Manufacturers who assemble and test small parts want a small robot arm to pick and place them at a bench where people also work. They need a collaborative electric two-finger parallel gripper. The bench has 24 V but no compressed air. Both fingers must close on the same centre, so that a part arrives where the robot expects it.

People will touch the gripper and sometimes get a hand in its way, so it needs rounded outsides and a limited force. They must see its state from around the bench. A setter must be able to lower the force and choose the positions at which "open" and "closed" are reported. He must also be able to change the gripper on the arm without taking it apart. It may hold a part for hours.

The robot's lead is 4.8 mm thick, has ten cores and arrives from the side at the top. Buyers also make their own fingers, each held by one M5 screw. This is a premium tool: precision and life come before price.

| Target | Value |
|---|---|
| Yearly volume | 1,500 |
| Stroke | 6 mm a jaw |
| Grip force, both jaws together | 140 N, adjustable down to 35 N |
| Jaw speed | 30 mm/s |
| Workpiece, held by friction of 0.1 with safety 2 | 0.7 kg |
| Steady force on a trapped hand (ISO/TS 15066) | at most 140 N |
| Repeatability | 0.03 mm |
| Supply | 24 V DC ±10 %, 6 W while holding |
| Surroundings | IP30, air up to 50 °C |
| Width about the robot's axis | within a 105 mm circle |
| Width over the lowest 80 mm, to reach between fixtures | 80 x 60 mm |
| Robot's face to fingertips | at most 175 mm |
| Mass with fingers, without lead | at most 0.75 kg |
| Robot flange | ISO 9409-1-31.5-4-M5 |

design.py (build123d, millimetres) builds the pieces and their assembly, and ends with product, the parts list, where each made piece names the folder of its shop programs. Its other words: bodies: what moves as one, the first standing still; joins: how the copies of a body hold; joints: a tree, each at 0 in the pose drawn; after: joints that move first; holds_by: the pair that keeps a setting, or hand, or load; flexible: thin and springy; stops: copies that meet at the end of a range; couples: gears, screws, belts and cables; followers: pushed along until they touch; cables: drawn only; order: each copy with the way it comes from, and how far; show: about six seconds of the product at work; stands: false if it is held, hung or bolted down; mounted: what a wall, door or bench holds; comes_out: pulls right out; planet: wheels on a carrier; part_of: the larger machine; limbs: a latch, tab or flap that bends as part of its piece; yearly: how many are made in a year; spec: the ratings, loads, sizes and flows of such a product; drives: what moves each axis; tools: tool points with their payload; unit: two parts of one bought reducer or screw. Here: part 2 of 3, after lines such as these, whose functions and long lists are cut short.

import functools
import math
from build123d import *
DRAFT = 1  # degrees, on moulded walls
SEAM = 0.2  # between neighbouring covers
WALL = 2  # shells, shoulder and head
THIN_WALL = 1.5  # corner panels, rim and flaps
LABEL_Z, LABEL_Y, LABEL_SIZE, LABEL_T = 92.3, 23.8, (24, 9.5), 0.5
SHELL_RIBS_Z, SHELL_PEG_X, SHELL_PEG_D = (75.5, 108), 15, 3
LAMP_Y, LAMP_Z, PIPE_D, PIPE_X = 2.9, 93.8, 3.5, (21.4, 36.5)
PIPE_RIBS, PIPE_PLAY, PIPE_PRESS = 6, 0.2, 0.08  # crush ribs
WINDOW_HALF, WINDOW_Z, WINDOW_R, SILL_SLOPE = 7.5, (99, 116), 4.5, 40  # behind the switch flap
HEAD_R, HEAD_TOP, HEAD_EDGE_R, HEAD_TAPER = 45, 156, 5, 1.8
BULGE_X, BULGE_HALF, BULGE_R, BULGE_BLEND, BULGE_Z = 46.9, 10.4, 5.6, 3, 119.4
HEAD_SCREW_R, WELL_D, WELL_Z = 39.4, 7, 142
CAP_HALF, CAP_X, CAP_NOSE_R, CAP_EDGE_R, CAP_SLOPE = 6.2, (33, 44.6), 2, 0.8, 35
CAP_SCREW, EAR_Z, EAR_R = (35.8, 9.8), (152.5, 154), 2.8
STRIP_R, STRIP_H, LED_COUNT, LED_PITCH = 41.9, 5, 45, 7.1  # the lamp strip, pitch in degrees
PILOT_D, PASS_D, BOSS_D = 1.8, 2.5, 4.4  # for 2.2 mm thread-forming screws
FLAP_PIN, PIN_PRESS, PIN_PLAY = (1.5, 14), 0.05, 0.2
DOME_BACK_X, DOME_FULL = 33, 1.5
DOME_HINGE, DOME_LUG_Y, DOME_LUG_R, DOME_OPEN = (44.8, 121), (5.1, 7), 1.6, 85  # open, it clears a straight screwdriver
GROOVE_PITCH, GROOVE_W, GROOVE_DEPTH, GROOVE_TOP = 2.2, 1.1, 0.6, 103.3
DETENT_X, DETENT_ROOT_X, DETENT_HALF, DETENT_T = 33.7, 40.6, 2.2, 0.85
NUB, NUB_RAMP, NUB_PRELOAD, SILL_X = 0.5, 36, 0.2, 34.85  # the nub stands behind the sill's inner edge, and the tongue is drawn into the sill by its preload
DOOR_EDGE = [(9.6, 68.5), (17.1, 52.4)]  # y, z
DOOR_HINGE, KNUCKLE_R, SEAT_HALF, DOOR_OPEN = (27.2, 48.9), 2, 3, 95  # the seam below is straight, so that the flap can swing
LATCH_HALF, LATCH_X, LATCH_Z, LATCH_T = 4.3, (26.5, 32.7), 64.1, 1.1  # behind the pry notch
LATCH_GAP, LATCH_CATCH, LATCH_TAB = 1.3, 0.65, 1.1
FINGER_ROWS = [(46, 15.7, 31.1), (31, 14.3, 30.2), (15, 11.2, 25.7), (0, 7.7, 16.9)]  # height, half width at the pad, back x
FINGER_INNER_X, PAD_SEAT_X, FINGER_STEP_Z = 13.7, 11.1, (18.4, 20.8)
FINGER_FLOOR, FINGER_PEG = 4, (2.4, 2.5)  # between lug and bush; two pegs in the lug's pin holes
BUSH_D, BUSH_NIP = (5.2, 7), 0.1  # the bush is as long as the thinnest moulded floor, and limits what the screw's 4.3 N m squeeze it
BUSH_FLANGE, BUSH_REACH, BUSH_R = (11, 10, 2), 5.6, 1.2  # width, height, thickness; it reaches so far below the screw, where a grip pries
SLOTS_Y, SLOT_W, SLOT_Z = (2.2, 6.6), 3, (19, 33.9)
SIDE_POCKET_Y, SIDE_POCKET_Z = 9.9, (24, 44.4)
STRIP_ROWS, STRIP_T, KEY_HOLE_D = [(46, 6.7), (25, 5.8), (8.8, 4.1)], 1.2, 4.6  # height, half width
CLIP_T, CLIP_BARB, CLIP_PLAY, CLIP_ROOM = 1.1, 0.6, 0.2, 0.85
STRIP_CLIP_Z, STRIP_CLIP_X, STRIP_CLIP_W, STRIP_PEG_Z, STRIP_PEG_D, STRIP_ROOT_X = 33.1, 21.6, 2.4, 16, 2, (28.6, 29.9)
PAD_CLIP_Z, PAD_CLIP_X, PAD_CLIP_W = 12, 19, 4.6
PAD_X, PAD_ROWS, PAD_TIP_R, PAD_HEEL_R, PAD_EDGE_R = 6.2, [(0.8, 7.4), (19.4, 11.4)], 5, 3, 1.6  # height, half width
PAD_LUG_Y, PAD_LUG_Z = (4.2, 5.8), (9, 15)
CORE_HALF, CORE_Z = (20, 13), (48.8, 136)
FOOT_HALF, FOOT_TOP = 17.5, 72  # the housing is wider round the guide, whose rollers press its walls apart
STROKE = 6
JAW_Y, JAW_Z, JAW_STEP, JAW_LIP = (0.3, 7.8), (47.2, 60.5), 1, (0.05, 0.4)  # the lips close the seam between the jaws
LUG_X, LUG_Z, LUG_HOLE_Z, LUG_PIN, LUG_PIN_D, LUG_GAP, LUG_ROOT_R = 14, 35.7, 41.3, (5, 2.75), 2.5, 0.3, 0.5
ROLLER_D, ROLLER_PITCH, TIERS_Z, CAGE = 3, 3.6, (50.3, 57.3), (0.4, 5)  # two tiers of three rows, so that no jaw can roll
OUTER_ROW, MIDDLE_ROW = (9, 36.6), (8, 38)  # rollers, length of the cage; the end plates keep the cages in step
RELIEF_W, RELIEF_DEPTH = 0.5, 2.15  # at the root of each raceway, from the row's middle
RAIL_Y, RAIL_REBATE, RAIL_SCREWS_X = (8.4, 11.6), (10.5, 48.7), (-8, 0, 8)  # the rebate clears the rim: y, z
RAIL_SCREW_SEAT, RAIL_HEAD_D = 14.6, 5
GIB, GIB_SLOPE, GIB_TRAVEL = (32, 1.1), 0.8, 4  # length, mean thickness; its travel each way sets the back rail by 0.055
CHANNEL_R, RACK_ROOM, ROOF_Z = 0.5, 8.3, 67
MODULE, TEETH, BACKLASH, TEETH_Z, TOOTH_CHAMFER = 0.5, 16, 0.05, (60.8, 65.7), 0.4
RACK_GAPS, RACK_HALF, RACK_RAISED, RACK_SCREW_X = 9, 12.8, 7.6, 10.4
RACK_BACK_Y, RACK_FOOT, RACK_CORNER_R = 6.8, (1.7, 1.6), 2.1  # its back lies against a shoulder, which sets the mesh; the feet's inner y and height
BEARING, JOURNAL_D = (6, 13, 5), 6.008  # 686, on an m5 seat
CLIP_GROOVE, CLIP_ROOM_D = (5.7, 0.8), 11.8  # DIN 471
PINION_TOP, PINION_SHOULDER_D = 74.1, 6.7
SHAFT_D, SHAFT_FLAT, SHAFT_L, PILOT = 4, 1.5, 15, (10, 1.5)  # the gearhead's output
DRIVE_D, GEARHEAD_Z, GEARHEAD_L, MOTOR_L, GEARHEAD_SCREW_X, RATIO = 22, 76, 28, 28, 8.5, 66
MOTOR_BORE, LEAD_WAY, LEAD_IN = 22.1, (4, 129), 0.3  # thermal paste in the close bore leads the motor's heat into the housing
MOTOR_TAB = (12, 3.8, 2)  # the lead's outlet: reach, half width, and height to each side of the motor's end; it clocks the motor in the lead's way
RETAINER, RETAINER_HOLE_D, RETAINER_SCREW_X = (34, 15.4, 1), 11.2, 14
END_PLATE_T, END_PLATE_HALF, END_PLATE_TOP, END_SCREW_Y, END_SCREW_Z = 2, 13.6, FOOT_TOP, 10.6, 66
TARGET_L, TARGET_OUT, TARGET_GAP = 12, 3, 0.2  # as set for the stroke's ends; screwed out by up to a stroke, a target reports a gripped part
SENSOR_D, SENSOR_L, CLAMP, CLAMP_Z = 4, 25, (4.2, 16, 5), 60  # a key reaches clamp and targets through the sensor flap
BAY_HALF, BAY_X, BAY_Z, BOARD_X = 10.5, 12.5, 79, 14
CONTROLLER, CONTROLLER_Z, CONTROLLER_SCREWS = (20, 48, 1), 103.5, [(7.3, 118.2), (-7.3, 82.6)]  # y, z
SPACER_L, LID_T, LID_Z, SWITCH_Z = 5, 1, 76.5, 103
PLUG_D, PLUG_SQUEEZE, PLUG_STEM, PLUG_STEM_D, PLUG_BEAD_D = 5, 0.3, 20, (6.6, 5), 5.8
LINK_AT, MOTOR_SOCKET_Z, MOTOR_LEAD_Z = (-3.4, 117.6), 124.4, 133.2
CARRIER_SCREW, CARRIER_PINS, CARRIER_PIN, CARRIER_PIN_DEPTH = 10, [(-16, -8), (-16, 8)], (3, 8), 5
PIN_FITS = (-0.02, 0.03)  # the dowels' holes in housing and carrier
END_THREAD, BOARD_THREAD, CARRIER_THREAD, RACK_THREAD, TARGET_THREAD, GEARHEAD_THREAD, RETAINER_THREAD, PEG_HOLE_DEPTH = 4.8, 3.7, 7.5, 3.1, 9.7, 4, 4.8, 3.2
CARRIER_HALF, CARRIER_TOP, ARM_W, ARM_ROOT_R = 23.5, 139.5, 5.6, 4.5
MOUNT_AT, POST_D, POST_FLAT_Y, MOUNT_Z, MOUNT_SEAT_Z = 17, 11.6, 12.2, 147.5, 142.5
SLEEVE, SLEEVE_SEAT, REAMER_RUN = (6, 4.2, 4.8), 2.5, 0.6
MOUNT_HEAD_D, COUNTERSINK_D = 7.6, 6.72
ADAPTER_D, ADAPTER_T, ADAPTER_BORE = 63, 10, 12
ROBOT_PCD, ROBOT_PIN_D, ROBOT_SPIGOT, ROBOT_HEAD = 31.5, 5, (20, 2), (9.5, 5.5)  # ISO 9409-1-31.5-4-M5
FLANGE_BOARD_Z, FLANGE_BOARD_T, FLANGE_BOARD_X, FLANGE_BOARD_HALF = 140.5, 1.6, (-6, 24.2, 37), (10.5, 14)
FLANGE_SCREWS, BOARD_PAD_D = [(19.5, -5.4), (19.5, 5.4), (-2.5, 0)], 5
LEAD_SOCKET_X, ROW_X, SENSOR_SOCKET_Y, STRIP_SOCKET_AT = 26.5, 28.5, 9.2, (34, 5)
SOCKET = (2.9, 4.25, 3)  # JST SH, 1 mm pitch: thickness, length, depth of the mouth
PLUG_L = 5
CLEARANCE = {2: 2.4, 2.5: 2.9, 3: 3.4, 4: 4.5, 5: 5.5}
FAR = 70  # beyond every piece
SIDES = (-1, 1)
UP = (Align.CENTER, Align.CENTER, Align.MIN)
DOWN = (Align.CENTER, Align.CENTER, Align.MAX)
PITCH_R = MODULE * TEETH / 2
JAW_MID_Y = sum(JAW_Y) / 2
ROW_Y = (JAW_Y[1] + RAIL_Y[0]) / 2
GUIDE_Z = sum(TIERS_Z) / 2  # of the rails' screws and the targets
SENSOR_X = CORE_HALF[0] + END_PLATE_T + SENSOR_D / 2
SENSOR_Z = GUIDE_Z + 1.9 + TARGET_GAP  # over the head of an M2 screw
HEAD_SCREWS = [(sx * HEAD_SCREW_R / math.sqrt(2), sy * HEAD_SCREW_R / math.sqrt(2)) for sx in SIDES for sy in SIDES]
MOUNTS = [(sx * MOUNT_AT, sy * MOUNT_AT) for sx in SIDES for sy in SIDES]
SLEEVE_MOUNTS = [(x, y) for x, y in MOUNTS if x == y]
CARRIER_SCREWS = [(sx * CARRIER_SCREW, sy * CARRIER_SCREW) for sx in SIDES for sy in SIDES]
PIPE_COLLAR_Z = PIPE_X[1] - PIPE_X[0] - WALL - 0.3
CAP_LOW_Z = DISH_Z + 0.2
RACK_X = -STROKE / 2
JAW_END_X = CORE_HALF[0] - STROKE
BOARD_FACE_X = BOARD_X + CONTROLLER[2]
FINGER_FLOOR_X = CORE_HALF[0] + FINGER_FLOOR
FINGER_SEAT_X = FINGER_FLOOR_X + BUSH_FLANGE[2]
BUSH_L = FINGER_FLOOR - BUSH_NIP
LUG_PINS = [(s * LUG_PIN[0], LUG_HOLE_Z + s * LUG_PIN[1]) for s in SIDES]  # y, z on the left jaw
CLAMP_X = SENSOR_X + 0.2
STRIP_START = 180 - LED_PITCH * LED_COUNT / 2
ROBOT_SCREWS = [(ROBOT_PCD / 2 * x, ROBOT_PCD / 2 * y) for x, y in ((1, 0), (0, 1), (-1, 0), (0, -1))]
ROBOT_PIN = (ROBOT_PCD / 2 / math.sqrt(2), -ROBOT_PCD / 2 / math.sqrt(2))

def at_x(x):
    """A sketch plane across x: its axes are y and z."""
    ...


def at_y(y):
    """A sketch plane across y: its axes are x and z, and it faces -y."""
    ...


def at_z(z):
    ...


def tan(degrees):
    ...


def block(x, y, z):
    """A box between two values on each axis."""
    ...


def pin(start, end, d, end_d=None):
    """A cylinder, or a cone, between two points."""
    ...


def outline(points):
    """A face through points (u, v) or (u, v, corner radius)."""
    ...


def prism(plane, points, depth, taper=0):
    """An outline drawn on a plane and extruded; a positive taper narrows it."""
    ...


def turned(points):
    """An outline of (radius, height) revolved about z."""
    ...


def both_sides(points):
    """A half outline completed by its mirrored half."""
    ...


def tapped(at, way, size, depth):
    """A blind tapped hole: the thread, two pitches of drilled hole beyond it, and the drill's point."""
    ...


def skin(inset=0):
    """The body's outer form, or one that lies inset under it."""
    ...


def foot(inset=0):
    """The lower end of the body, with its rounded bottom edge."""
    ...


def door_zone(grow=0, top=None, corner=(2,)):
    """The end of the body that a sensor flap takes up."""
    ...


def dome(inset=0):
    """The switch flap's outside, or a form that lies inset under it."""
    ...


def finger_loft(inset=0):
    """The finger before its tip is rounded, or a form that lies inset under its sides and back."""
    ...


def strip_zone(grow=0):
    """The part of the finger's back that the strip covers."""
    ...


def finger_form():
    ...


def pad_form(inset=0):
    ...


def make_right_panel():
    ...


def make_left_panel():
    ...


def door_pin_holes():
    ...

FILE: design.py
def make_sensor_flap():
    x, z = DOOR_HINGE
    with BuildPart(mode=Mode.PRIVATE) as knuckle:
        with BuildSketch(at_y(25)):
            with Locations((x - KNUCKLE_R, z)):
                SlotOverall(20, 2 * KNUCKLE_R, align=(Align.MIN, Align.CENTER))
        extrude(amount=50)
    with BuildPart() as flap:
        add(foot())
        add(door_zone(-SEAM / 2), mode=Mode.INTERSECT)
        add([foot(THIN_WALL) - knuckle.part, block((0, x), (-20, 20), (0, z)) - knuckle.part], mode=Mode.SUBTRACT)
        add([block((0, x + KNUCKLE_R + 0.6), (-SEAT_HALF - 0.2, SEAT_HALF + 0.2), (0, z + KNUCKLE_R + 1)), *door_pin_holes()], mode=Mode.SUBTRACT)

        # The latch: a hairpin spring in the pry notch, whose lip stands behind the shells' edge; a blade presses its tab down
        (root, face), t = LATCH_X, LATCH_T
        upper, lip = LATCH_Z + t + LATCH_GAP, DOOR_EDGE[0][1] + 0.1 + LATCH_CATCH
        add(block((face - 3, FAR), (-LATCH_HALF - 0.3, LATCH_HALF + 0.3), (LATCH_Z + t, lip)), mode=Mode.SUBTRACT)
        bend = t + LATCH_GAP / 2 - 0.05
        hairpin = [(root, LATCH_Z, bend), (face + 0.9, LATCH_Z), (face + 0.9, LATCH_Z + t), (root + t, LATCH_Z + t, 0.6), (root + t, upper, 0.6), (face + LATCH_TAB, upper), (face + LATCH_TAB, upper + t)]
        hairpin += [(face, upper + t), (face, lip - LATCH_CATCH), (face - 0.2, lip), (face - 0.5, lip), (face - 1.5, lip - 1), (face - 1.5, upper + t), (root, upper + t, bend)]
        extrude(at_y(LATCH_HALF) * outline(hairpin), amount=2 * LATCH_HALF)
    return flap.part


def dome_lug_holes():
    x, z = DOME_HINGE
    return [pin((x, s * (DOME_LUG_Y[0] - 0.5), z), (x, s * 20, z), FLAP_PIN[0] - PIN_PRESS) for s in SIDES]


def detent_notch():
    """Behind the nub, where the tongue presses on the sill: x and z."""
    seat, under = WINDOW_Z[0] - NUB_PRELOAD, WINDOW_Z[0] - NUB
    return [(SILL_X - (seat - under) / tan(NUB_RAMP), under), (SILL_X, seat), (SILL_X + 0.2, seat), (SILL_X + 1.2, under)]


def make_switch_flap():
    x, z = DOME_HINGE
    top, under = BULGE_Z - SEAM, WINDOW_Z[0] - NUB
    with BuildPart() as flap:
        add(dome())
        add(dome(THIN_WALL), mode=Mode.SUBTRACT)
        with BuildPart(mode=Mode.PRIVATE) as grooves:
            with BuildSketch(at_x(DOME_BACK_X + 4.6)):
                with GridLocations(GROOVE_PITCH, 0, 3, 1):
                    with Locations((0, GROOVE_TOP)):
                        Rectangle(GROOVE_W - 0.2, 10, align=(Align.CENTER, Align.MAX))
            extrude(amount=12, taper=-DRAFT)
            add(dome(GROOVE_DEPTH), mode=Mode.SUBTRACT)
        add(grooves.part, mode=Mode.SUBTRACT)
        add([skin(-0.15), prism(at_y(20), [(30, top + (BULGE_X - 30) * tan(0.6)), (50, top + (BULGE_X - 50) * tan(0.6)), (50, HEAD_TOP), (30, HEAD_TOP)], 40)], mode=Mode.SUBTRACT)

        # Two hinge lugs, and the detent: a tongue whose nub rides over the window's sill
        r = DOME_LUG_R
        lug = [(x - r, top - 2.5), (x + r, top - 2.5), (x + r, z + r, r - 0.01), (x - r, z + r, r - 0.01)]
        within = dome(0.2) + prism(at_y(20), [(0, top - 0.1), (x, top - 0.1), (x + 2 * r, top + 1.3), (x + 2 * r, HEAD_TOP), (0, HEAD_TOP)], 40)
        add([prism(at_y(max(s * y for y in DOME_LUG_Y)), lug, DOME_LUG_Y[1] - DOME_LUG_Y[0]) & within for s in SIDES])
        add(dome_lug_holes(), mode=Mode.SUBTRACT)
        detent = [(DETENT_X, under + NUB + 0.1), (DETENT_X + 0.6, under), *detent_notch(), (DETENT_ROOT_X, under), (DETENT_ROOT_X + 0.9, under + DETENT_T), (DETENT_X, under + DETENT_T)]
        extrude(at_y(DETENT_HALF) * outline(detent), amount=2 * DETENT_HALF)
    return flap.part


def make_light_pipe():
    """Along z, from the lamp's end. Its collar keeps it from coming out, and the controller's lid from going in."""
    length, r, collar = PIPE_X[1] - PIPE_X[0], (PIPE_D - PIPE_PLAY) / 2, PIPE_COLLAR_Z
    with BuildPart() as pipe:
        with BuildSketch(Plane.XZ):
            with BuildLine():
                Polyline((0, length + 0.5), (0, 0), (r, 0), (r + 0.15, collar - 1), (r + 0.6, collar - 1), (r + 0.6, collar), (r, collar), (r, length))
                TangentArc((0, length + 0.5), (r, length), tangent=(1, 0))
            make_face()
        revolve(axis=Axis.Z)
        crest = (PIPE_D + PIPE_PRESS) / 2
        with BuildSketch(at_z(collar)):
            with PolarLocations(0, PIPE_RIBS):
                Rectangle(FAR, 0.6, align=(Align.MIN, Align.CENTER))
        ribs = extrude(amount=length - collar, mode=Mode.PRIVATE)
        add(ribs & turned([(1, collar), (crest, collar), (crest, length - 0.9), (r - 0.05, length - 0.3), (1, length - 0.3)]))
    return pipe.part


def make_label():
    with BuildPart() as label:
        with BuildSketch():
            SlotOverall(*LABEL_SIZE)
        extrude(amount=LABEL_T)
    return label.part


def cap_nose(angle, r=CAP_NOSE_R):
    """x and z of a point round the nose's centre; at 90 degrees it lies above it."""
    return CAP_X[1] - CAP_NOSE_R + r * math.cos(math.radians(angle)), HEAD_TOP - CAP_NOSE_R + r * math.sin(math.radians(angle))


def cap_slope(z, r=CAP_NOSE_R):
    """The point at height z on the underside, which follows the lead upward and meets the nose."""
    x, top = cap_nose(CAP_SLOPE - 90, r)
    return x - (top - z) / tan(CAP_SLOPE), z


def make_cable_cap():
    x, y = CAP_SCREW
    with BuildPart() as cap:
        with BuildSketch(at_y(0)):
            with BuildLine():
                ThreePointArc(cap_nose(90), cap_nose(0), cap_nose(CAP_SLOPE - 90))
                Polyline(cap_nose(CAP_SLOPE - 90), cap_slope(CAP_LOW_Z), (CAP_X[0], CAP_LOW_Z), (CAP_X[0], HEAD_TOP), cap_nose(90))
            make_face()
        extrude(amount=CAP_HALF, both=True)
        flanks = cap.faces().filter_by(Axis.Y).edges()
        fillet(flanks.filter_by(lambda e: e.center().X > CAP_X[0] + 1 and e.center().Z > CAP_LOW_Z + 1), CAP_EDGE_R)
        with BuildSketch(Plane(origin=(x, 0, EAR_Z[0]))):  # the ears and their screws
            SlotCenterToCenter(2 * y, 2 * EAR_R, rotation=90)
            with Locations((0, -y), (0, y)):
                Circle(PASS_D / 2, mode=Mode.SUBTRACT)
        extrude(amount=EAR_Z[1] - EAR_Z[0])
    return cap.part


# Fingers; the right one is drawn


def pocket_in_finger(y, z, radius=0.5):
    """A cored pocket from the finger's inner side, before its floor is set."""
    return prism(at_x(PAD_SEAT_X - 1), [(y[0], z[0], radius), (y[1], z[0], radius), (y[1], z[1], radius), (y[0], z[1], radius)], 21, 0.6)


def finger_seat():
    """The pocket that takes the jaw's lug, round the two pegs that enter its pin holes."""
    root, lug, face, (d, length) = FINGER_ROWS[0][0], JAW_Y[1] + 0.1, CORE_HALF[0], FINGER_PEG
    pocket = prism(at_x(face), [(-lug, LUG_Z - 0.1), (lug, LUG_Z - 0.1), (lug, root + 1), (-lug, root + 1)], -10, -0.6)
    peg = turned([(0, 0), (d / 2, 0), (d / 2, length - LEAD_IN), (d / 2 - LEAD_IN, length), (0, length)])
    return pocket - [Plane(origin=(face, -y, z), z_dir=(-1, 0, 0)) * peg for y, z in LUG_PINS]


def finger_inner_hollows():
    """All that is cored from the inner side."""
    step = block((STRIP_CLIP_X, FAR), (-SLOTS_Y[0] - SLOT_W, SLOTS_Y[0] + SLOT_W), (STRIP_CLIP_Z + 0.05, SLOT_Z[1] + 1))  # the strip's clips catch on it
    deep = [pocket_in_finger((s * y - SLOT_W / 2, s * y + SLOT_W / 2), SLOT_Z, 0.8) for y in SLOTS_Y for s in SIDES]
    deep = [slot - step if k < 2 else slot for k, slot in enumerate(deep)]
    deep += [pocket_in_finger(sorted((s * (PAD_LUG_Y[0] - 0.15), s * 8)), (PAD_LUG_Z[0] - 0.15, PAD_LUG_Z[1] + 0.15), 0.3) for s in SIDES]
    deep += [pocket_in_finger((-2.6, 2.6), (STRIP_PEG_Z - 1.4, STRIP_PEG_Z + 1.4)), pocket_in_finger((-5, 5), (2.6, PAD_LUG_Z[0] - 1.6))]
    sides = [pocket_in_finger(sorted((s * SIDE_POCKET_Y, s * 16)), SIDE_POCKET_Z) & finger_loft(1.9) for s in SIDES]
    half = PAD_CLIP_W / 2 + 0.2
    passage = prism(at_x(PAD_CLIP_X + 0.5), [(-half, PAD_CLIP_Z - CLIP_T - CLIP_ROOM), (half, PAD_CLIP_Z - CLIP_T - CLIP_ROOM), (half, PAD_CLIP_Z + 0.05), (-half, PAD_CLIP_Z + 0.05)], -10, -0.6)
    mouth = prism(at_y(half), [(PAD_SEAT_X - 1, PAD_CLIP_Z), (PAD_SEAT_X + 2, PAD_CLIP_Z), (PAD_SEAT_X + 0.5, PAD_CLIP_Z + 0.8), (PAD_SEAT_X - 1, PAD_CLIP_Z + 0.8)], 2 * half)
    return [*(p & finger_loft(STRIP_T + 1.4) for p in deep), *sides, finger_seat(), passage, mouth]


def finger_outer_hollows():
    """All that is sunk into the finger's back, under the strip."""
    low = LUG_HOLE_Z - BUSH_REACH - 0.1
    head = prism(at_x(FINGER_FLOOR_X), both_sides([(BUSH_FLANGE[0] / 2 + 0.15, low + 20), (BUSH_FLANGE[0] / 2 + 0.15, low, BUSH_R)]), 10, -0.6)
    half, w = PAD_CLIP_W / 2 + 0.2, STRIP_CLIP_W / 2 + 0.15
    catch = prism(at_x(PAD_CLIP_X - CLIP_PLAY), [(-half, PAD_CLIP_Z - CLIP_T - CLIP_ROOM), (half, PAD_CLIP_Z - CLIP_T - CLIP_ROOM), (half, PAD_CLIP_Z + 1), (-half, PAD_CLIP_Z + 1)], 10, -0.6)
    windows = [block((26.5, FAR), (s * SLOTS_Y[0] - w, s * SLOTS_Y[0] + w), (STRIP_CLIP_Z - CLIP_T - CLIP_ROOM, STRIP_CLIP_Z + 0.05)) for s in SIDES]
    mouths = [prism(at_y(s * SLOTS_Y[0] + w), [(27.2, STRIP_CLIP_Z), (28.4, STRIP_CLIP_Z + 0.8), (35, STRIP_CLIP_Z + 0.8), (35, STRIP_CLIP_Z)], 2 * w) for s in SIDES]
    return [head, catch, *windows, *mouths]


def make_finger():
    with BuildPart() as finger:
        add(finger_form())
        add(strip_zone() - finger_loft(STRIP_T + 0.05), mode=Mode.SUBTRACT)
        for hollow in finger_inner_hollows() + finger_outer_hollows():
            add(hollow, mode=Mode.SUBTRACT)
        with BuildSketch(at_x(FINGER_FLOOR_X)):  # a slot for the bush, open at the root
            with Locations((0, LUG_HOLE_Z + 5)):
                SlotCenterToCenter(10, BUSH_D[1] + 0.15, rotation=90)
        extrude(amount=-FINGER_FLOOR, taper=-0.6, mode=Mode.SUBTRACT)
        with BuildSketch(at_x(CORE_HALF[0])):
            with Locations((0, STRIP_PEG_Z)):
                Circle(STRIP_PEG_D / 2 + 0.05)
        extrude(amount=12, mode=Mode.SUBTRACT)
    return finger.part


def clip_profile(root, catch, z, rib):
    """A snap tongue along x from root to its barb, which points up; the rib at its root is as high as the barb."""
    way = math.copysign(1, catch - root)
    return [(root, z - CLIP_T), (catch + 1.6 * way, z - CLIP_T), (catch + 1.6 * way, z - 0.3), (catch + 0.3 * way, z + CLIP_BARB), (catch, z + CLIP_BARB), (catch, z), (rib, z), (rib, z + CLIP_BARB), (root, z + CLIP_BARB)]


def make_finger_strip():
    with BuildPart() as strip:
        add(finger_form())
        add(strip_zone(-0.1), mode=Mode.INTERSECT)
        add(finger_loft(STRIP_T), mode=Mode.SUBTRACT)
        add(pin((STRIP_CLIP_X + 1, 0, STRIP_PEG_Z), (FAR, 0, STRIP_PEG_Z), STRIP_PEG_D) & finger_loft(STRIP_T / 2))
        for s in SIDES:
            extrude(at_y(s * SLOTS_Y[0] + STRIP_CLIP_W / 2) * outline(clip_profile(STRIP_ROOT_X[1], STRIP_CLIP_X - CLIP_PLAY, STRIP_CLIP_Z, STRIP_ROOT_X[0])), amount=STRIP_CLIP_W)
        with BuildSketch(at_x(FINGER_SEAT_X)):
            with Locations((0, LUG_HOLE_Z)):
                Circle(KEY_HOLE_D / 2 + 0.1)
        extrude(amount=10, mode=Mode.SUBTRACT)
    return strip.part


def bush_flange():
    """About the screw, with y toward the finger's root."""
    width, height, _ = BUSH_FLANGE
    return outline(both_sides([(width / 2, -BUSH_REACH, BUSH_R), (width / 2, height - BUSH_REACH, BUSH_R)]))


def make_finger_bush():
    """Along z; its flange bears at z = 0, and nips the finger before the shank meets the lug."""
    bore, d = BUSH_D
    with BuildPart() as bush:
        extrude(bush_flange(), amount=BUSH_FLANGE[2], dir=(0, 0, 1))
        Cylinder(d / 2, BUSH_L, align=DOWN)
        Hole(bore / 2)
    return bush.part


def make_pad():
    floor = PAD_X + WALL
    with BuildPart() as pad:
        add(pad_form())
        add(pad_form(WALL), mode=Mode.SUBTRACT)
        with BuildSketch(at_x(PAD_SEAT_X + 2.4)):
            with Locations(*[(s * sum(PAD_LUG_Y) / 2, sum(PAD_LUG_Z) / 2) for s in SIDES]):
                RectangleRounded(PAD_LUG_Y[1] - PAD_LUG_Y[0] - 0.1, PAD_LUG_Z[1] - PAD_LUG_Z[0] - 0.1, 0.4)
        extrude(amount=floor - PAD_SEAT_X - 2.9, taper=-0.6)
        extrude(at_y(PAD_CLIP_W / 2) * outline(clip_profile(floor - 0.5, PAD_CLIP_X, PAD_CLIP_Z, PAD_SEAT_X + 0.3)), amount=PAD_CLIP_W)
    return pad.part


# Core; none of it shows but the jaws' lugs and the guide's underside


def bay_relief():
    """The room behind the controller, between the four pads that it lies on: y, z and corner radius."""
    (y, high), (_, low) = CONTROLLER_SCREWS
    neck, r, pad, top = y - 2.5, 2.1, 2.8, CORE_Z[1] + 5
    return both_sides([(neck, BAY_Z, r), (neck, low + pad), (BAY_HALF, low + pad, r), (BAY_HALF, high - pad, r), (neck, high - pad), (neck, high + pad), (BAY_HALF, high + pad, r), (BAY_HALF, top)])


def bay_outline():
    return both_sides([(BAY_HALF, BAY_Z, 2.1), (BAY_HALF, CORE_Z[1] + 5)])


def gib_wall(x):
    """y of the channel's back wall, which leans with the gib."""
    return RAIL_Y[1] + GIB[1] + x * tan(GIB_SLOPE)


def make_core_housing():
    (half_x, half_y), (bottom, top) = CORE_HALF, CORE_Z
    seat_top = ROOF_Z + BEARING[2]
    with BuildPart() as housing:
        with BuildSketch(at_x(-half_x)):
            Polygon(*both_sides([(FOOT_HALF, bottom), (FOOT_HALF, FOOT_TOP), (half_y, FOOT_TOP), (half_y, top)]), align=None)
        extrude(amount=2 * half_x)

        # The channel of the guide; the rails bear on the ledges beside the racks' room
        with BuildSketch(at_z(bottom)):
            Polygon((-half_x, -RAIL_Y[1]), (half_x, -RAIL_Y[1]), (half_x, gib_wall(half_x)), (-half_x, gib_wall(-half_x)), align=None)
        extrude(amount=JAW_Z[1] - bottom, mode=Mode.SUBTRACT)
        fillet(housing.faces().filter_by(Axis.Z).filter_by_position(Axis.Z, JAW_Z[1], JAW_Z[1]).edges().filter_by(lambda e: abs(e.center().X) < 1), CHANNEL_R)
        add(block((-half_x, half_x), (-RACK_ROOM, RACK_ROOM), (JAW_Z[1], ROOF_Z)), mode=Mode.SUBTRACT)

        # On the centre line: seat of the 686 bearing, room for the circlip, the gearhead's pilot, the gear motor
        seat, clip, pilot, motor, step = BEARING[1] / 2, CLIP_ROOM_D / 2, PILOT[0] / 2, MOTOR_BORE / 2, GEARHEAD_Z - PILOT[1]
        with BuildSketch(Plane.XZ):
            Polygon((0, ROOF_Z), (seat + LEAD_IN, ROOF_Z), (seat, ROOF_Z + LEAD_IN), (seat, seat_top), (clip, seat_top), (clip, step), (pilot, step), (pilot, GEARHEAD_Z), (motor, GEARHEAD_Z), (motor, top - LEAD_IN), (motor + LEAD_IN, top), (0, top), align=None)
        revolve(axis=Axis.Z, mode=Mode.SUBTRACT)
        with Locations(*[(s * GEARHEAD_SCREW_X, 0, GEARHEAD_Z) for s in SIDES]):
            Hole(CLEARANCE[2] / 2, GEARHEAD_Z - ROOF_Z)

        # The controller's bay, and the way of the motor's lead into it
        extrude(at_x(BOARD_X) * outline(bay_outline()), amount=half_x - BOARD_X, mode=Mode.SUBTRACT)
        extrude(at_x(BAY_X) * outline(bay_relief()), amount=BOARD_X - BAY_X, mode=Mode.SUBTRACT)
        add(block((0, BAY_X), (-LEAD_WAY[0], LEAD_WAY[0]), (LEAD_WAY[1], top)), mode=Mode.SUBTRACT)

        with Locations(*[Plane(origin=(x, s * FOOT_HALF, GUIDE_Z), z_dir=(0, s, 0)) for s in SIDES for x in RAIL_SCREWS_X]):
            CounterBoreHole(CLEARANCE[2.5] / 2, RAIL_HEAD_D / 2, FOOT_HALF - RAIL_SCREW_SEAT, FOOT_HALF)
        add([tapped((s * RETAINER_SCREW_X, 0, ROOF_Z), (0, 0, 1), 2, RETAINER_THREAD) for s in SIDES], mode=Mode.SUBTRACT)
        add([pin((sx * SHELL_PEG_X, sy * half_y, SHELL_RIBS_Z[0]), (sx * SHELL_PEG_X, sy * (half_y - PEG_HOLE_DEPTH), SHELL_RIBS_Z[0]), SHELL_PEG_D + 0.1) for sx in SIDES for sy in SIDES], mode=Mode.SUBTRACT)
        add([tapped((sx * half_x, sy * END_SCREW_Y, END_SCREW_Z), (-sx, 0, 0), 2, END_THREAD) for sx in SIDES for sy in SIDES], mode=Mode.SUBTRACT)
        add([tapped((BOARD_X, y, z), (-1, 0, 0), 2, BOARD_THREAD) for y, z in CONTROLLER_SCREWS], mode=Mode.SUBTRACT)
        add([tapped((x, y, top), (0, 0, -1), 3, CARRIER_THREAD) for x, y in CARRIER_SCREWS], mode=Mode.SUBTRACT)
        with Locations(*[(x, y, top) for x, y in CARRIER_PINS]):
            CounterSinkHole((CARRIER_PIN[0] + PIN_FITS[0]) / 2, CARRIER_PIN[0] / 2 + LEAD_IN, CARRIER_PIN_DEPTH, 90)
            Hole(CARRIER_PIN[0] / 2 - 0.1, CARRIER_PIN_DEPTH + REAMER_RUN)
    return housing.part


def raceways(y, side):
    """The 90 degree grooves along x for the two roller rows at y, with the relief at their roots; they open against side."""
    reach, half = ROLLER_D / math.sqrt(2), RELIEF_W / 2
    profile = [(0, reach), (reach - half, half), (RELIEF_DEPTH, half)]
    return [prism(at_x(-FAR), [(y + side * u, z + v) for u, v in profile + [(u, -v) for u, v in reversed(profile)]], 2 * FAR) for z in TIERS_Z]


def rack_pocket():
    """The rack's seat on the jaw, open toward the pinion."""
    half = RACK_HALF + 0.02
    return at_z(JAW_Z[1]) * Pos(RACK_X, 0) * outline(both_sides([(half, 7), (half, -RACK_BACK_Y, RACK_CORNER_R - 0.05)]))


def make_base_jaw():
    """The left jaw, which lies in front; its lug reaches under the other jaw."""
    (inner, outer), (low, high), (seam, lip), start = JAW_Y, JAW_Z, JAW_LIP, -CORE_HALF[0]
    with BuildPart() as jaw:
        with BuildSketch(at_x(start)):
            Polygon((-outer, low), (-seam, low), (-seam, low + lip), (-inner, low + lip), (-inner, high + JAW_STEP), (-outer, high + JAW_STEP), align=None)
        extrude(amount=JAW_END_X - start)
        extrude(rack_pocket(), amount=JAW_STEP, dir=(0, 0, 1), mode=Mode.SUBTRACT)
        with BuildSketch(at_x(start)):
            Polygon((-outer, LUG_Z), (outer, LUG_Z), (outer, low - LUG_GAP), (-seam, low - LUG_GAP), (-seam, low), (-outer, low), align=None)
            with Locations((0, LUG_HOLE_Z)):
                Circle(5 / 2, mode=Mode.SUBTRACT)  # M5 for the finger
        extrude(amount=-start - LUG_X)
        with BuildSketch(at_y(-seam)):  # the blend at the lug's root
            with Locations((-LUG_X, low)):
                Rectangle(LUG_ROOT_R, LUG_ROOT_R, align=(Align.MIN, Align.MAX))
            with Locations((LUG_ROOT_R - LUG_X, low - LUG_ROOT_R)):
                Circle(LUG_ROOT_R, mode=Mode.SUBTRACT)
        extrude(amount=outer - seam)
        with Locations(*[Plane(origin=(start, y, z), z_dir=(-1, 0, 0)) for y, z in LUG_PINS]):
            CounterSinkHole(LUG_PIN_D / 2, LUG_PIN_D / 2 + LEAD_IN, -start - LUG_X, 90)
        add([*raceways(0, -1), *raceways(-ROW_Y, 1)], mode=Mode.SUBTRACT)
        add([tapped((RACK_X + s * RACK_SCREW_X, -JAW_MID_Y, high), (0, 0, -1), 2, RACK_THREAD) for s in SIDES], mode=Mode.SUBTRACT)
        add([tapped((x, -JAW_MID_Y, GUIDE_Z), (-x, 0, 0), 2, TARGET_THREAD) for x in (start, JAW_END_X)], mode=Mode.SUBTRACT)
    return jaw.part


def make_guide_rail():
    """The front one."""
    (inner, outer), (low, high), (rebate_y, rebate_z), edge = RAIL_Y, JAW_Z, RAIL_REBATE, CHANNEL_R
    with BuildPart() as rail:
        with BuildSketch(at_x(-CORE_HALF[0])):
            Polygon((-rebate_y, low), (-inner, low), (-inner, high), (edge - outer, high), (-outer, high - edge), (-outer, rebate_z), (-rebate_y, rebate_z), align=None)
        extrude(amount=2 * CORE_HALF[0])
        with Locations(*[Plane(origin=(x, -inner, GUIDE_Z), z_dir=(0, 1, 0)) for x in RAIL_SCREWS_X]):
            Hole(2.5 / 2)  # M2.5
        add(raceways(-ROW_Y, -1), mode=Mode.SUBTRACT)
    return rail.part


def gib_outline():
    """A fork that straddles the back rail's screws; it goes in with its open, thin end first."""
    half, slot = GIB[0] / 2, CLEARANCE[2.5] / 2
    low, high, root = GUIDE_Z - JAW_Z[1] + CHANNEL_R + 0.2, GUIDE_Z - CORE_Z[0] - 0.2, RAIL_SCREWS_X[-1] + GIB_TRAVEL + slot
    return outline([(-half, low, 1), (half, low, 1), (half, high, 1), (-half, high, 1), (-half, slot, 0.5), (root, slot, slot - 0.05), (root, -slot, slot - 0.05), (-half, -slot, 0.5)])


def make_gib():
    """Flat, its level face at z = 0 and y downward. Pushed along, it preloads all six rows; the rail's screws then clamp the rail on it."""
    with BuildPart() as gib:
        extrude(gib_outline(), amount=2 * GIB[1], dir=(0, 0, 1))
        split(bisect_by=Plane(origin=(0, 0, GIB[1]), z_dir=(-tan(GIB_SLOPE), 0, 1)), keep=Keep.BOTTOM)
    return gib.part


def rack_plan():
    """The toothed bar between two wider feet."""
    back, front = PITCH_R - RACK_BACK_Y, PITCH_R - RACK_FOOT[0]
    return outline(both_sides([(RACK_HALF, back, RACK_CORNER_R), (RACK_HALF, front, 1), (RACK_RAISED + front - MODULE, front, 1), (RACK_RAISED, MODULE, 1.6)]))


def make_rack():
    """Its pitch line is the x axis and its teeth point to +y. A piece of its own, since a hob could not run out on the jaw"""
    height, edge = TEETH_Z[1] - JAW_Z[1], TOOTH_CHAMFER
    half_gap = lambda y: math.pi * MODULE / 4 + BACKLASH / 2 + y * tan(20)
    with BuildPart() as rack:
        extrude(rack_plan(), amount=height, dir=(0, 0, 1))
        add([block((s * RACK_RAISED, s * FAR), (-FAR, FAR), (RACK_FOOT[1], height)) for s in SIDES], mode=Mode.SUBTRACT)
        add(prism(at_x(-FAR), [(MODULE - edge, height), (MODULE + edge, height - 2 * edge), (MODULE + edge, height)], 2 * FAR), mode=Mode.SUBTRACT)  # lead-in
        with BuildSketch():
            with GridLocations(math.pi * MODULE, 0, RACK_GAPS, 1):
                Polygon(*both_sides([(half_gap(y), y) for y in (-1.25 * MODULE, MODULE)]), align=None)
            with Locations(*[(s * RACK_SCREW_X, PITCH_R - JAW_MID_Y) for s in SIDES]):
                Circle(CLEARANCE[2] / 2)
        extrude(amount=height, mode=Mode.SUBTRACT)
    return rack.part


def shaft_section(play=0):
    """The gearhead's 4 mm shaft with its flat."""
    with BuildSketch(mode=Mode.PRIVATE) as section:
        Circle(SHAFT_D / 2 + play)
        with Locations((SHAFT_FLAT + play, 0)):
            Rectangle(SHAFT_D, SHAFT_D, align=(Align.MIN, Align.CENTER), mode=Mode.SUBTRACT)
    return section.face()

def make_pinion():
    """Along z from its lower end; a tooth points to +x."""
    base, tip, root = PITCH_R * math.cos(math.radians(20)), PITCH_R + MODULE, PITCH_R - 1.25 * MODULE
    involute = lambda r: math.tan(math.acos(base / r)) - math.acos(base / r)
    half = lambda r: (math.pi * MODULE / 2 - BACKLASH) / (2 * PITCH_R) + involute(PITCH_R) - involute(max(r, base))
    polar = lambda r, a: (r * math.cos(a), r * math.sin(a))
    face, seat, top = (z - TEETH_Z[0] for z in (TEETH_Z[1], ROOF_Z, PINION_TOP))
    groove, journal, pitch = seat + BEARING[2], JOURNAL_D / 2, 2 * math.pi / TEETH
    with BuildPart() as pinion:
        with BuildSketch():
            with BuildLine():
                for a in (k * pitch for k in range(TEETH)):
                    for s in SIDES:
                        Line(polar(root, a + s * half(root)), polar(base, a + s * half(base)))
                        ThreePointArc(*(polar(r, a + s * half(r)) for r in (base, PITCH_R + 0.1, tip)))
                    ThreePointArc(*(polar(tip, a + s * half(tip)) for s in (-1, 0, 1)))
                    ThreePointArc(polar(root, a + half(root)), polar(root, a + pitch / 2), polar(root, a + pitch - half(root)))
            make_face()
        extrude(amount=face)
        with BuildSketch(Plane.XZ):
            floor, width = CLIP_GROOVE[0] / 2, CLIP_GROOVE[1]
            Polygon((0, face), (PINION_SHOULDER_D / 2, face), (PINION_SHOULDER_D / 2, seat), (journal, seat), (journal, groove), (floor, groove), (floor, groove + width), (journal, groove + width), (journal, top - LEAD_IN), (journal - LEAD_IN, top), (0, top), align=None)
        revolve(axis=Axis.Z)
        extrude(shaft_section(0.02), amount=top, mode=Mode.SUBTRACT)

        # Lead-ins for the racks and for the shaft
        add(turned([(tip - TOOTH_CHAMFER, 0), (tip + TOOTH_CHAMFER, 0), (tip + TOOTH_CHAMFER, 2 * TOOTH_CHAMFER)]), mode=Mode.SUBTRACT)
        mouth = SHAFT_D / 2 + LEAD_IN
        add(turned([(0, top - mouth), (mouth, top), (0, top)]), mode=Mode.SUBTRACT)
    return pinion.part


def make_bearing_retainer():
    """Its slot leaves room for the heads of the gearhead's screws."""
    with BuildPart() as retainer:
        with BuildSketch():
            RectangleRounded(*RETAINER[:2], 2)
            Circle(RETAINER_HOLE_D / 2, mode=Mode.SUBTRACT)
            SlotCenterToCenter(2 * GEARHEAD_SCREW_X, 4.4, mode=Mode.SUBTRACT)
            with GridLocations(2 * RETAINER_SCREW_X, 0, 2, 1):
                Circle(CLEARANCE[2] / 2, mode=Mode.SUBTRACT)
        extrude(amount=RETAINER[2])
    return retainer.part


def make_end_plate():
    """Flat: x and y are the product's y and z. It stops the jaws and keeps the rollers and the gib in."""
    with BuildPart() as plate:
        with BuildSketch():
            with Locations((0, CORE_Z[0])):
                RectangleRounded(2 * END_PLATE_HALF, END_PLATE_TOP - CORE_Z[0], 1, align=(Align.CENTER, Align.MIN))
            with Locations(*[(s * JAW_MID_Y, GUIDE_Z - 3) for s in SIDES]):
                SlotCenterToCenter(6, 4.8, rotation=90, mode=Mode.SUBTRACT)  # the targets pass here
            with Locations(*[(s * END_SCREW_Y, END_SCREW_Z) for s in SIDES]):
                Circle(CLEARANCE[2] / 2, mode=Mode.SUBTRACT)
            with Locations((0, CLAMP_Z)):
                Circle(2 / 2, mode=Mode.SUBTRACT)  # M2 for the sensor clamp
        extrude(amount=END_PLATE_T)
    return plate.part


def make_controller_lid():
    """Flat: x and y are the product's y and z."""
    with BuildPart() as lid:
        with BuildSketch():
            with Locations((0, LID_Z)):
                RectangleRounded(2 * CORE_HALF[1], CORE_Z[1] - 0.2 - LID_Z, 1, align=(Align.CENTER, Align.MIN))
            with Locations(*CONTROLLER_SCREWS):
                Circle(CLEARANCE[2] / 2, mode=Mode.SUBTRACT)
            with Locations(*[(s * LAMP_Y, LAMP_Z) for s in SIDES]):
                Circle(PIPE_D / 2 - 0.25, mode=Mode.SUBTRACT)
            with Locations((0, SWITCH_Z)):
                Circle(PLUG_D / 2, mode=Mode.SUBTRACT)
            with Locations(LINK_AT):
                RectangleRounded(9, 4.2, 0.6, mode=Mode.SUBTRACT)
        extrude(amount=LID_T)
    return lid.part


def make_sensor_clamp():
    """Its face is x = 0; two grooves press the sensors against the end plate."""
    depth, width, height = CLAMP
    with BuildPart() as clamp:
        with BuildSketch():
            RectangleRounded(depth, width, 0.6, align=(Align.MIN, Align.CENTER))
            with Locations(*[(SENSOR_X - CLAMP_X, s * JAW_MID_Y) for s in SIDES]):
                Circle(SENSOR_D / 2, mode=Mode.SUBTRACT)
        extrude(amount=height)
        with Locations(Plane(origin=(depth, 0, height / 2), z_dir=(1, 0, 0))):
            Hole(CLEARANCE[2] / 2)
    return clamp.part


def make_switch_plug():
    """Along z; the lid's outer face is z = 0. Its stem stands out of the window into the flap's dome, and ends in a bead for the fingers."""
    r, (root, neck), bead = (PLUG_D + PLUG_SQUEEZE) / 2, (d / 2 for d in PLUG_STEM_D), PLUG_BEAD_D / 2
    with BuildPart() as plug:
        with BuildSketch(Plane.XZ):
            nose = [(0, -LID_T - 1.3), (r - 0.6, -LID_T - 1.3), (r + 0.2, -LID_T - 0.3), (r + 0.2, -LID_T), (r, -LID_T), (r, 0)]
            stem = [(root + 0.4, 0), (root + 0.4, 1.2), (root, 1.2), (neck, PLUG_STEM - 8), (neck, PLUG_STEM - 2.2), (bead, PLUG_STEM - 1.2), (bead, PLUG_STEM - 0.6), (neck - 0.2, PLUG_STEM), (0, PLUG_STEM)]
            Polygon(*nose, *stem, align=None)
        revolve(axis=Axis.Z)
    return plug.part


def make_controller_board():
    """Flat about its centre: x and y run along the product's y and z."""
    with BuildPart() as board:
        with BuildSketch():
            RectangleRounded(*CONTROLLER[:2], 2)
            with Locations(*[(y, z - CONTROLLER_Z) for y, z in CONTROLLER_SCREWS]):
                Circle(2.2 / 2, mode=Mode.SUBTRACT)
        extrude(amount=CONTROLLER[2])
    return board.part


# Flange


def make_flange_board():
    (start, neck, end), (narrow, wide) = FLANGE_BOARD_X, FLANGE_BOARD_HALF
    half = [(start, narrow, 1.5), (neck, narrow, 1), (neck, wide, 1.5), (end, wide, 1.5)]
    with BuildPart() as board:
        with BuildSketch():
            add(outline([*half, *((x, -y, r) for x, y, r in reversed(half))]))
            with Locations(*FLANGE_SCREWS):
                Circle(2.2 / 2, mode=Mode.SUBTRACT)
        extrude(amount=FLANGE_BOARD_T)
    return board.part


def carrier_plan():
    """A square plate with four arms for the head's screws."""
    with BuildSketch(mode=Mode.PRIVATE) as plan:
        Rectangle(2 * CARRIER_HALF, 2 * CARRIER_HALF)
        for turn in (-45, 45):
            SlotCenterToCenter(2 * HEAD_SCREW_R, ARM_W, rotation=turn)
        fillet(plan.vertices().filter_by(lambda v: max(abs(v.X), abs(v.Y)) < CARRIER_HALF + 0.01), ARM_ROOT_R)
    return plan.face()


def carrier_posts():
    """The four posts; those on the service side have a flat, between which the flange board passes."""
    with BuildSketch(mode=Mode.PRIVATE) as posts:
        with Locations(*MOUNTS):
            Circle(POST_D / 2)
        Rectangle(FAR, 2 * POST_FLAT_Y, align=(Align.MIN, Align.CENTER), mode=Mode.SUBTRACT)
    return posts.sketch


def make_carrier():
    bottom = CORE_Z[1]
    with BuildPart() as carrier:
        extrude(at_z(bottom) * carrier_plan(), amount=CARRIER_TOP - bottom)
        extrude(at_z(CARRIER_TOP) * carrier_posts(), amount=MOUNT_Z - CARRIER_TOP)
        with BuildSketch(at_z(CARRIER_TOP)):
            with Locations(*FLANGE_SCREWS):
                Circle(BOARD_PAD_D / 2)
        extrude(amount=FLANGE_BOARD_Z - CARRIER_TOP)

        with Locations(*[Plane(origin=(x, y, bottom), z_dir=(0, 0, -1)) for x, y in MOUNTS]):
            CounterBoreHole(CLEARANCE[4] / 2, MOUNT_HEAD_D / 2, MOUNT_SEAT_Z - bottom)
        with Locations(*[(x, y, MOUNT_Z) for x, y in SLEEVE_MOUNTS]):
            CounterSinkHole(SLEEVE[0] / 2, SLEEVE[0] / 2 + LEAD_IN, SLEEVE_SEAT, 90)
            Hole(SLEEVE[0] / 2 - 0.1, SLEEVE_SEAT + REAMER_RUN)
        with Locations(*[(x, y, CARRIER_TOP) for x, y in CARRIER_SCREWS]):
            Cone(CLEARANCE[3] / 2, COUNTERSINK_D / 2, (COUNTERSINK_D - CLEARANCE[3]) / 2, align=DOWN, mode=Mode.SUBTRACT)
        with BuildSketch(at_z(bottom)):
            for places, d in ((CARRIER_SCREWS, CLEARANCE[3]), (CARRIER_PINS, CARRIER_PIN[0] + PIN_FITS[1]), (HEAD_SCREWS, PASS_D), (FLANGE_SCREWS, 2)):
                with Locations(*places):
                    Circle(d / 2)
        extrude(amount=FLANGE_BOARD_Z - bottom, mode=Mode.SUBTRACT)
    return carrier.part


def make_adapter():
    """ISO 9409-1-31.5-4-M5 on top; its four M5 screws and its pin go in with the robot and are not drawn"""
    r, bore, spigot, top = ADAPTER_D / 2, ADAPTER_BORE / 2, ROBOT_SPIGOT[0] / 2 - 0.01, ADAPTER_T + ROBOT_SPIGOT[1]
    under = lambda x, y: Plane(origin=(x, y, 0), z_dir=(0, 0, -1))
    with BuildPart() as adapter:
        with BuildSketch(Plane.XZ):
            Polygon((bore, 0), (r - 0.5, 0), (r, 0.5), (r, ADAPTER_T - 0.5), (r - 0.5, ADAPTER_T), (spigot, ADAPTER_T), (spigot, top - 0.5), (spigot - 0.5, top), (bore, top), align=None)
        revolve(axis=Axis.Z)
        with Locations(*[under(*at) for at in ROBOT_SCREWS]):
            CounterBoreHole(CLEARANCE[5] / 2, ROBOT_HEAD[0] / 2, ROBOT_HEAD[1])
        with Locations(under(*ROBOT_PIN)):
            Hole(ROBOT_PIN_D / 2)
        with Locations(*[under(*at) for at in MOUNTS]):
            Hole(4 / 2)  # M4; all four begin behind a sleeve's seat, so that the loose screws let the gripper sit home
            CounterSinkHole(SLEEVE[0] / 2, SLEEVE[0] / 2 + LEAD_IN, SLEEVE_SEAT, 90)
            Hole(SLEEVE[0] / 2 - 0.1, SLEEVE_SEAT + REAMER_RUN)
    return adapter.part


def make_centring_sleeve():
    d, bore, length = SLEEVE
    with BuildPart() as sleeve:
        Cylinder(d / 2 - 0.01, length, align=UP)
        chamfer(sleeve.edges().filter_by(GeomType.CIRCLE), LEAD_IN)
        Hole(bore / 2)
    return sleeve.part


# Bought parts


def make_cap_screw(d, length):
    """ISO 4762."""
    head_d, key = {2: (3.8, 1.5), 2.5: (4.5, 2), 4: (7, 3)}[d]
    with BuildPart() as screw:
        Cylinder(head_d / 2, d, align=UP)
        Cylinder(d / 2, length, align=DOWN)
        rims = screw.edges().filter_by(GeomType.CIRCLE).sort_by(Axis.Z)
        chamfer([rims[0], rims[-1]], 0.1 * d)
        with BuildSketch(at_z(d)):
            RegularPolygon(key / 2, 6, major_radius=False)
        extrude(amount=-0.55 * d, mode=Mode.SUBTRACT)
    return screw.part


def make_button_screw():
    """ISO 7380 M5 x 12."""
    with BuildPart() as screw:
        with BuildSketch(Plane.XZ):
            with BuildLine():
                Polyline((1.9, 2.75), (0, 2.75), (0, -12), (1.9, -12), (2.5, -11.4), (2.5, 0), (4.75, 0), (4.75, 0.4))
                RadiusArc((1.9, 2.75), (4.75, 0.4), 6.5)
            make_face()
        revolve(axis=Axis.Z)
        with BuildSketch(at_z(2.75)):
            RegularPolygon(1.5, 6, major_radius=False)
        extrude(amount=-1.6, mode=Mode.SUBTRACT)
    return screw.part


def make_countersunk_screw():
    """ISO 10642 M3 x 10."""
    with BuildPart() as screw:
        Cone(1.5, 3.36, 1.86, align=DOWN)
        Cylinder(1.5, 10, align=DOWN)
        with BuildSketch():
            RegularPolygon(1, 6, major_radius=False)
        extrude(amount=-1.3, mode=Mode.SUBTRACT)
    return screw.part


def make_tapping_screw(length):
    """2.2 mm, pan head, for plastics."""
    with BuildPart() as screw:
        add(turned([(0, -length), (0.2, -length), (1.1, 1.76 - length), (1.1, 0), (2.1, 0), (2.1, 1.8, 0.8), (0, 1.8)]))
        with BuildSketch(at_z(1.8)):
            Rectangle(2, 0.5)
            Rectangle(0.5, 2)
        extrude(amount=-1, mode=Mode.SUBTRACT)
    return screw.part


def make_dowel(d, length):
    with BuildPart() as dowel:
        Cylinder(d / 2, length, align=UP)
        chamfer(dowel.edges().filter_by(GeomType.CIRCLE), 0.1 * d)
    return dowel.part


def make_ring(bore, d, length):
    """A spacer, or one ring of a bearing."""
    with BuildPart() as ring:
        Cylinder(d / 2, length, align=UP)
        Hole(bore / 2)
    return ring.part


def make_circlip():
    """DIN 471, 6 x 0.7."""
    r = CLIP_GROOVE[0] / 2
    with BuildPart() as clip:
        with BuildSketch():
            with Locations((0, 0.26)):
                Circle(r + 1.04)
            with GridLocations(3.9, 0, 2, 1):
                with Locations((0, -0.6 * r)):
                    Rectangle(2.4, r + 2.7, align=(Align.CENTER, Align.MAX))
            Circle(r + 2.7, mode=Mode.INTERSECT)
            Circle(r, mode=Mode.SUBTRACT)
            Rectangle(1.5, 4 * r, align=(Align.CENTER, Align.MAX), mode=Mode.SUBTRACT)
            with Locations((-1.95, -3.9), (1.95, -3.9)):
                Circle(0.6, mode=Mode.SUBTRACT)
        extrude(amount=0.7)
    return clip.part


def make_roller_row(count, length):
    """A flat cage whose rollers lean left and right in turn."""
    with BuildPart() as row:
        Box(length, *CAGE)
        for k in range(count):
            with Locations(((k - (count - 1) / 2) * ROLLER_PITCH, 0, 0)):
                Cylinder(ROLLER_D / 2, 0.9 * ROLLER_D, rotation=(45 * (-1) ** k, 0, 0))
    return row.part


def make_gearhead_case():
    """The gear motor's pieces stand on its mounting face, z = 0. The case is the ring gear of three planetary stages."""
    r = DRIVE_D / 2
    with BuildPart() as case:
        add(turned([(SHAFT_D / 2 + 0.02, -PILOT[1]), (PILOT[0] / 2 - 0.01, -PILOT[1]), (PILOT[0] / 2 - 0.01, 0), (r, 0), (r, GEARHEAD_L), (r - 2, GEARHEAD_L), (r - 2, 7), (SHAFT_D / 2 + 0.02, 7)]))
        with Locations(*[Plane(origin=(s * GEARHEAD_SCREW_X, 0, 0), z_dir=(0, 0, -1)) for s in SIDES]):
            Hole(1, GEARHEAD_THREAD)
    return case.part


def make_gearhead_output():
    """The output shaft with the planet carriers."""
    with BuildPart() as output:
        extrude(at_z(-SHAFT_L) * shaft_section(), amount=SHAFT_L - PILOT[1])
        chamfer(output.faces().sort_by(Axis.Z)[0].edges(), LEAD_IN)
        add(turned([(0, -PILOT[1]), (SHAFT_D / 2, -PILOT[1]), (SHAFT_D / 2, 7.05), (DRIVE_D / 2 - 2.3, 7.05), (DRIVE_D / 2 - 2.3, GEARHEAD_L - 0.05), (2.7, GEARHEAD_L - 0.05), (2.7, GEARHEAD_L - 6), (0, GEARHEAD_L - 6)]))
    return output.part


def make_motor_stator():
    """Case, winding and Hall sensors, with the tab where the lead leaves."""
    r, low, high, (reach, half, height) = DRIVE_D / 2, GEARHEAD_L, GEARHEAD_L + MOTOR_L, MOTOR_TAB
    with BuildPart() as stator:
        add(turned([(1.52, low), (r, low), (r, high), (0, high), (0, high - 1), (1.52, high - 1), (1.52, high - 5), (5.8, high - 5), (5.8, low + 4), (1.52, low + 4)]))
        add(block((r - 4, reach), (-half, half), (high - height, high + height)))
    return stator.part


def make_motor_rotor():
    """Magnet, shaft and the first sun gear."""
    low, high = GEARHEAD_L, GEARHEAD_L + MOTOR_L
    with BuildPart() as rotor:
        add(turned([(0, low - 5.5), (2.5, low - 5.5), (2.5, low - 0.05), (1.5, low - 0.05), (1.5, low + 4.05), (5.5, low + 4.05), (5.5, high - 5.05), (1.5, high - 5.05), (1.5, high - 1.2), (0, high - 1.2)]))
    return rotor.part


def make_sensor():
    """Its sensing face is z = 0."""
    with BuildPart() as sensor:
        Cylinder(SENSOR_D / 2, SENSOR_L, align=UP)
        chamfer(sensor.edges().filter_by(GeomType.CIRCLE), 0.2)
    return sensor.part


def plug_nose(ways, grip=0):
    """The keyed section that a socket and its plug share."""
    half = ways / 2 + 0.5 + grip
    return outline(both_sides([(half, -1), (half, 0.4), (half - 0.5, 0.4), (half - 0.5, 1)]))


def make_socket(ways):
    """Its mouth opens toward +z."""
    thick, length, mouth = SOCKET
    with BuildPart() as socket:
        Box(ways + 2, thick, length, align=UP)
        extrude(at_z(length - mouth) * plug_nose(ways), amount=mouth, mode=Mode.SUBTRACT)
    return socket.part


def make_plug(ways):
    """As it sits in its socket."""
    thick, length, mouth = SOCKET
    with BuildPart() as plug:
        extrude(at_z(length - mouth) * plug_nose(ways, 0.02), amount=mouth)
        with Locations((0, 0, length)):
            Box(ways + 1.6, thick - 0.2, PLUG_L - mouth, align=UP)
    return plug.part


def make_lamp_strip():
    """As it lies in the light band."""
    with BuildPart() as strip:
        with BuildSketch(Plane.XZ.rotated((0, 0, STRIP_START))):
            with Locations((STRIP_R, 0)):
                Rectangle(0.3, STRIP_H, align=(Align.MIN, Align.CENTER))
        revolve(axis=Axis.Z, revolution_arc=360 - 2 * STRIP_START)
        with PolarLocations(STRIP_R + 0.5, LED_COUNT, 180 - LED_PITCH * (LED_COUNT - 1) / 2, LED_PITCH * LED_COUNT):
            Box(0.6, 1.6, 1.6)
    return strip.part


def facing(at, way, x_dir=None):
    """The place of a part whose z axis points that way."""
    return Location(Plane(origin=at, x_dir=x_dir, z_dir=way))


HERE, ROUND = Location(), Rotation(0, 0, 180)
BOTH = (HERE, ROUND)
PINION_TURN = math.degrees((RACK_X + 2 * math.pi * MODULE) / PITCH_R)  # a tooth stands in the middle of a gap of each rack
PLUG_END = SOCKET[1] + PLUG_L - SOCKET[2]
LINK_SOCKETS = [facing((BOARD_FACE_X, *LINK_AT), (1, 0, 0), (0, 1, 0)), facing((ROW_X, 0, FLANGE_BOARD_Z), (0, 0, -1), (0, 1, 0))]
SMALL_SOCKETS = [facing((x, y, FLANGE_BOARD_Z), (0, 0, -1), (0, 1, 0)) for x, y in ((ROW_X, -SENSOR_SOCKET_Y), (ROW_X, SENSOR_SOCKET_Y), STRIP_SOCKET_AT)]
MOTOR_SOCKET = facing((BOARD_FACE_X + SOCKET[0] / 2, 0, MOTOR_SOCKET_Z - SOCKET[1] / 2), (0, 0, 1), (0, -1, 0))
LEAD_SOCKET = facing((LEAD_SOCKET_X - SOCKET[1] / 2, 0, FLANGE_BOARD_Z + FLANGE_BOARD_T + SOCKET[0] / 2), (1, 0, 0), (0, 1, 0))
TARGETS = [(JAW_END_X, -JAW_MID_Y), (CORE_HALF[0], JAW_MID_Y)]  # on the service end of the left and the right jaw

if __name__ == "__main__":
    half_x, half_y = CORE_HALF
    jaw, rail, rack, plate = make_base_jaw(), make_guide_rail(), make_rack(), make_end_plate()
    outer_row, middle_row = make_roller_row(*OUTER_ROW), make_roller_row(*MIDDLE_ROW)
    finger, strip, pad, flap = make_finger(), make_finger_strip(), make_pad(), make_sensor_flap()
    right_panel, left_panel, pipe, label = make_right_panel(), make_left_panel(), make_light_pipe(), make_label()
    m2x5, flap_pin, sensor = make_cap_screw(2, 5), make_dowel(*FLAP_PIN), make_sensor()
    drive, bearing = Pos(0, 0, GEARHEAD_Z), Pos(0, 0, ROOF_Z)
    side_wall = lambda x: facing((x, 0, 0), (1, 0, 0), (0, 1, 0))
    assembly = Compound(children=[
        HERE * make_core_housing(),  # Core housing-1
        Pos(0, 0, TEETH_Z[0]) * Rot(0, 0, PINION_TURN) * make_pinion(),  # Pinion-1
        bearing * make_ring(BEARING[0], 8.2, BEARING[2]),  # Bearing inner ring-1
        bearing * make_ring(8.3, *BEARING[1:]),  # Bearing outer ring-1
        Pos(0, 0, ROOF_Z + BEARING[2] + 0.05) * make_circlip(),  # Circlip-1
        Pos(0, 0, ROOF_Z - RETAINER[2]) * make_bearing_retainer(),  # Bearing retainer-1
        *[facing((s * RETAINER_SCREW_X, 0, ROOF_Z - RETAINER[2]), (0, 0, -1)) * m2x5 for s in SIDES],  # Retainer screw
        drive * make_gearhead_case(),  # Gearhead case-1
        drive * Rot(0, 0, PINION_TURN) * make_gearhead_output(),  # Gearhead output-1
        drive * make_motor_stator(),  # Motor stator-1
        drive * make_motor_rotor(),  # Motor rotor-1
        *[facing((s * GEARHEAD_SCREW_X, 0, ROOF_Z), (0, 0, -1)) * make_cap_screw(2, 12) for s in SIDES],  # Gearhead screw
        *[at * jaw for at in BOTH],  # Base jaw
        *[at * Pos(RACK_X, -PITCH_R, JAW_Z[1]) * rack for at in BOTH],  # Rack
        *[at * Pos(RACK_X + s * RACK_SCREW_X, -JAW_MID_Y, JAW_Z[1] + RACK_FOOT[1]) * make_cap_screw(2, 4) for at in BOTH for s in SIDES],  # Rack screw
        *[Pos(s * STROKE / 4, s * ROW_Y, z) * outer_row for s in SIDES for z in TIERS_Z],  # Roller row
        *[Pos(0, 0, z) * middle_row for z in TIERS_Z],  # Middle roller row
        *[at * rail for at in BOTH],  # Guide rail
        facing((0, RAIL_Y[1], GUIDE_Z), (0, 1, 0), (1, 0, 0)) * make_gib(),  # Gib-1
        *[facing((x, s * RAIL_SCREW_SEAT, GUIDE_Z), (0, s, 0)) * make_cap_screw(2.5, 6) for s in SIDES for x in RAIL_SCREWS_X],  # Rail screw
        *[at * side_wall(half_x) * plate for at in BOTH],  # End plate
        *[at * facing((half_x + END_PLATE_T, s * END_SCREW_Y, END_SCREW_Z), (1, 0, 0)) * m2x5 for at in BOTH for s in SIDES],  # End plate screw
        *[facing((x + TARGET_OUT, y, GUIDE_Z), (1, 0, 0)) * make_cap_screw(2, TARGET_L) for x, y in TARGETS],  # Target screw
        *[Pos(SENSOR_X, s * JAW_MID_Y, SENSOR_Z) * sensor for s in SIDES],  # Inductive switch
        Pos(CLAMP_X, 0, CLAMP_Z - CLAMP[2] / 2) * make_sensor_clamp(),  # Sensor clamp-1
        facing((CLAMP_X + CLAMP[0], 0, CLAMP_Z), (1, 0, 0)) * make_cap_screw(2, 8),  # Clamp screw-1
        Pos(0, 0, CONTROLLER_Z) * side_wall(BOARD_X) * make_controller_board(),  # Controller board-1
        MOTOR_SOCKET * make_socket(8),  # Motor socket-1
        MOTOR_SOCKET * make_plug(8),  # Motor plug-1
        *[facing((BOARD_FACE_X, y, z), (1, 0, 0)) * make_ring(2.2, 4, SPACER_L) for y, z in CONTROLLER_SCREWS],  # Lid spacer
        side_wall(half_x) * make_controller_lid(),  # Controller lid-1
        *[facing((half_x + LID_T, y, z), (1, 0, 0)) * make_cap_screw(2, 10) for y, z in CONTROLLER_SCREWS],  # Lid screw
        facing((half_x + LID_T, 0, SWITCH_Z), (1, 0, 0)) * make_switch_plug(),  # Switch plug-1
        *[Pos(x, y, CORE_Z[1] - CARRIER_PIN_DEPTH) * make_dowel(*CARRIER_PIN) for x, y in CARRIER_PINS],  # Carrier pin
        HERE * make_carrier(),  # Carrier-1
        *[Pos(x, y, CARRIER_TOP) * make_countersunk_screw() for x, y in CARRIER_SCREWS],  # Carrier screw
        Pos(0, 0, FLANGE_BOARD_Z) * make_flange_board(),  # Flange board-1
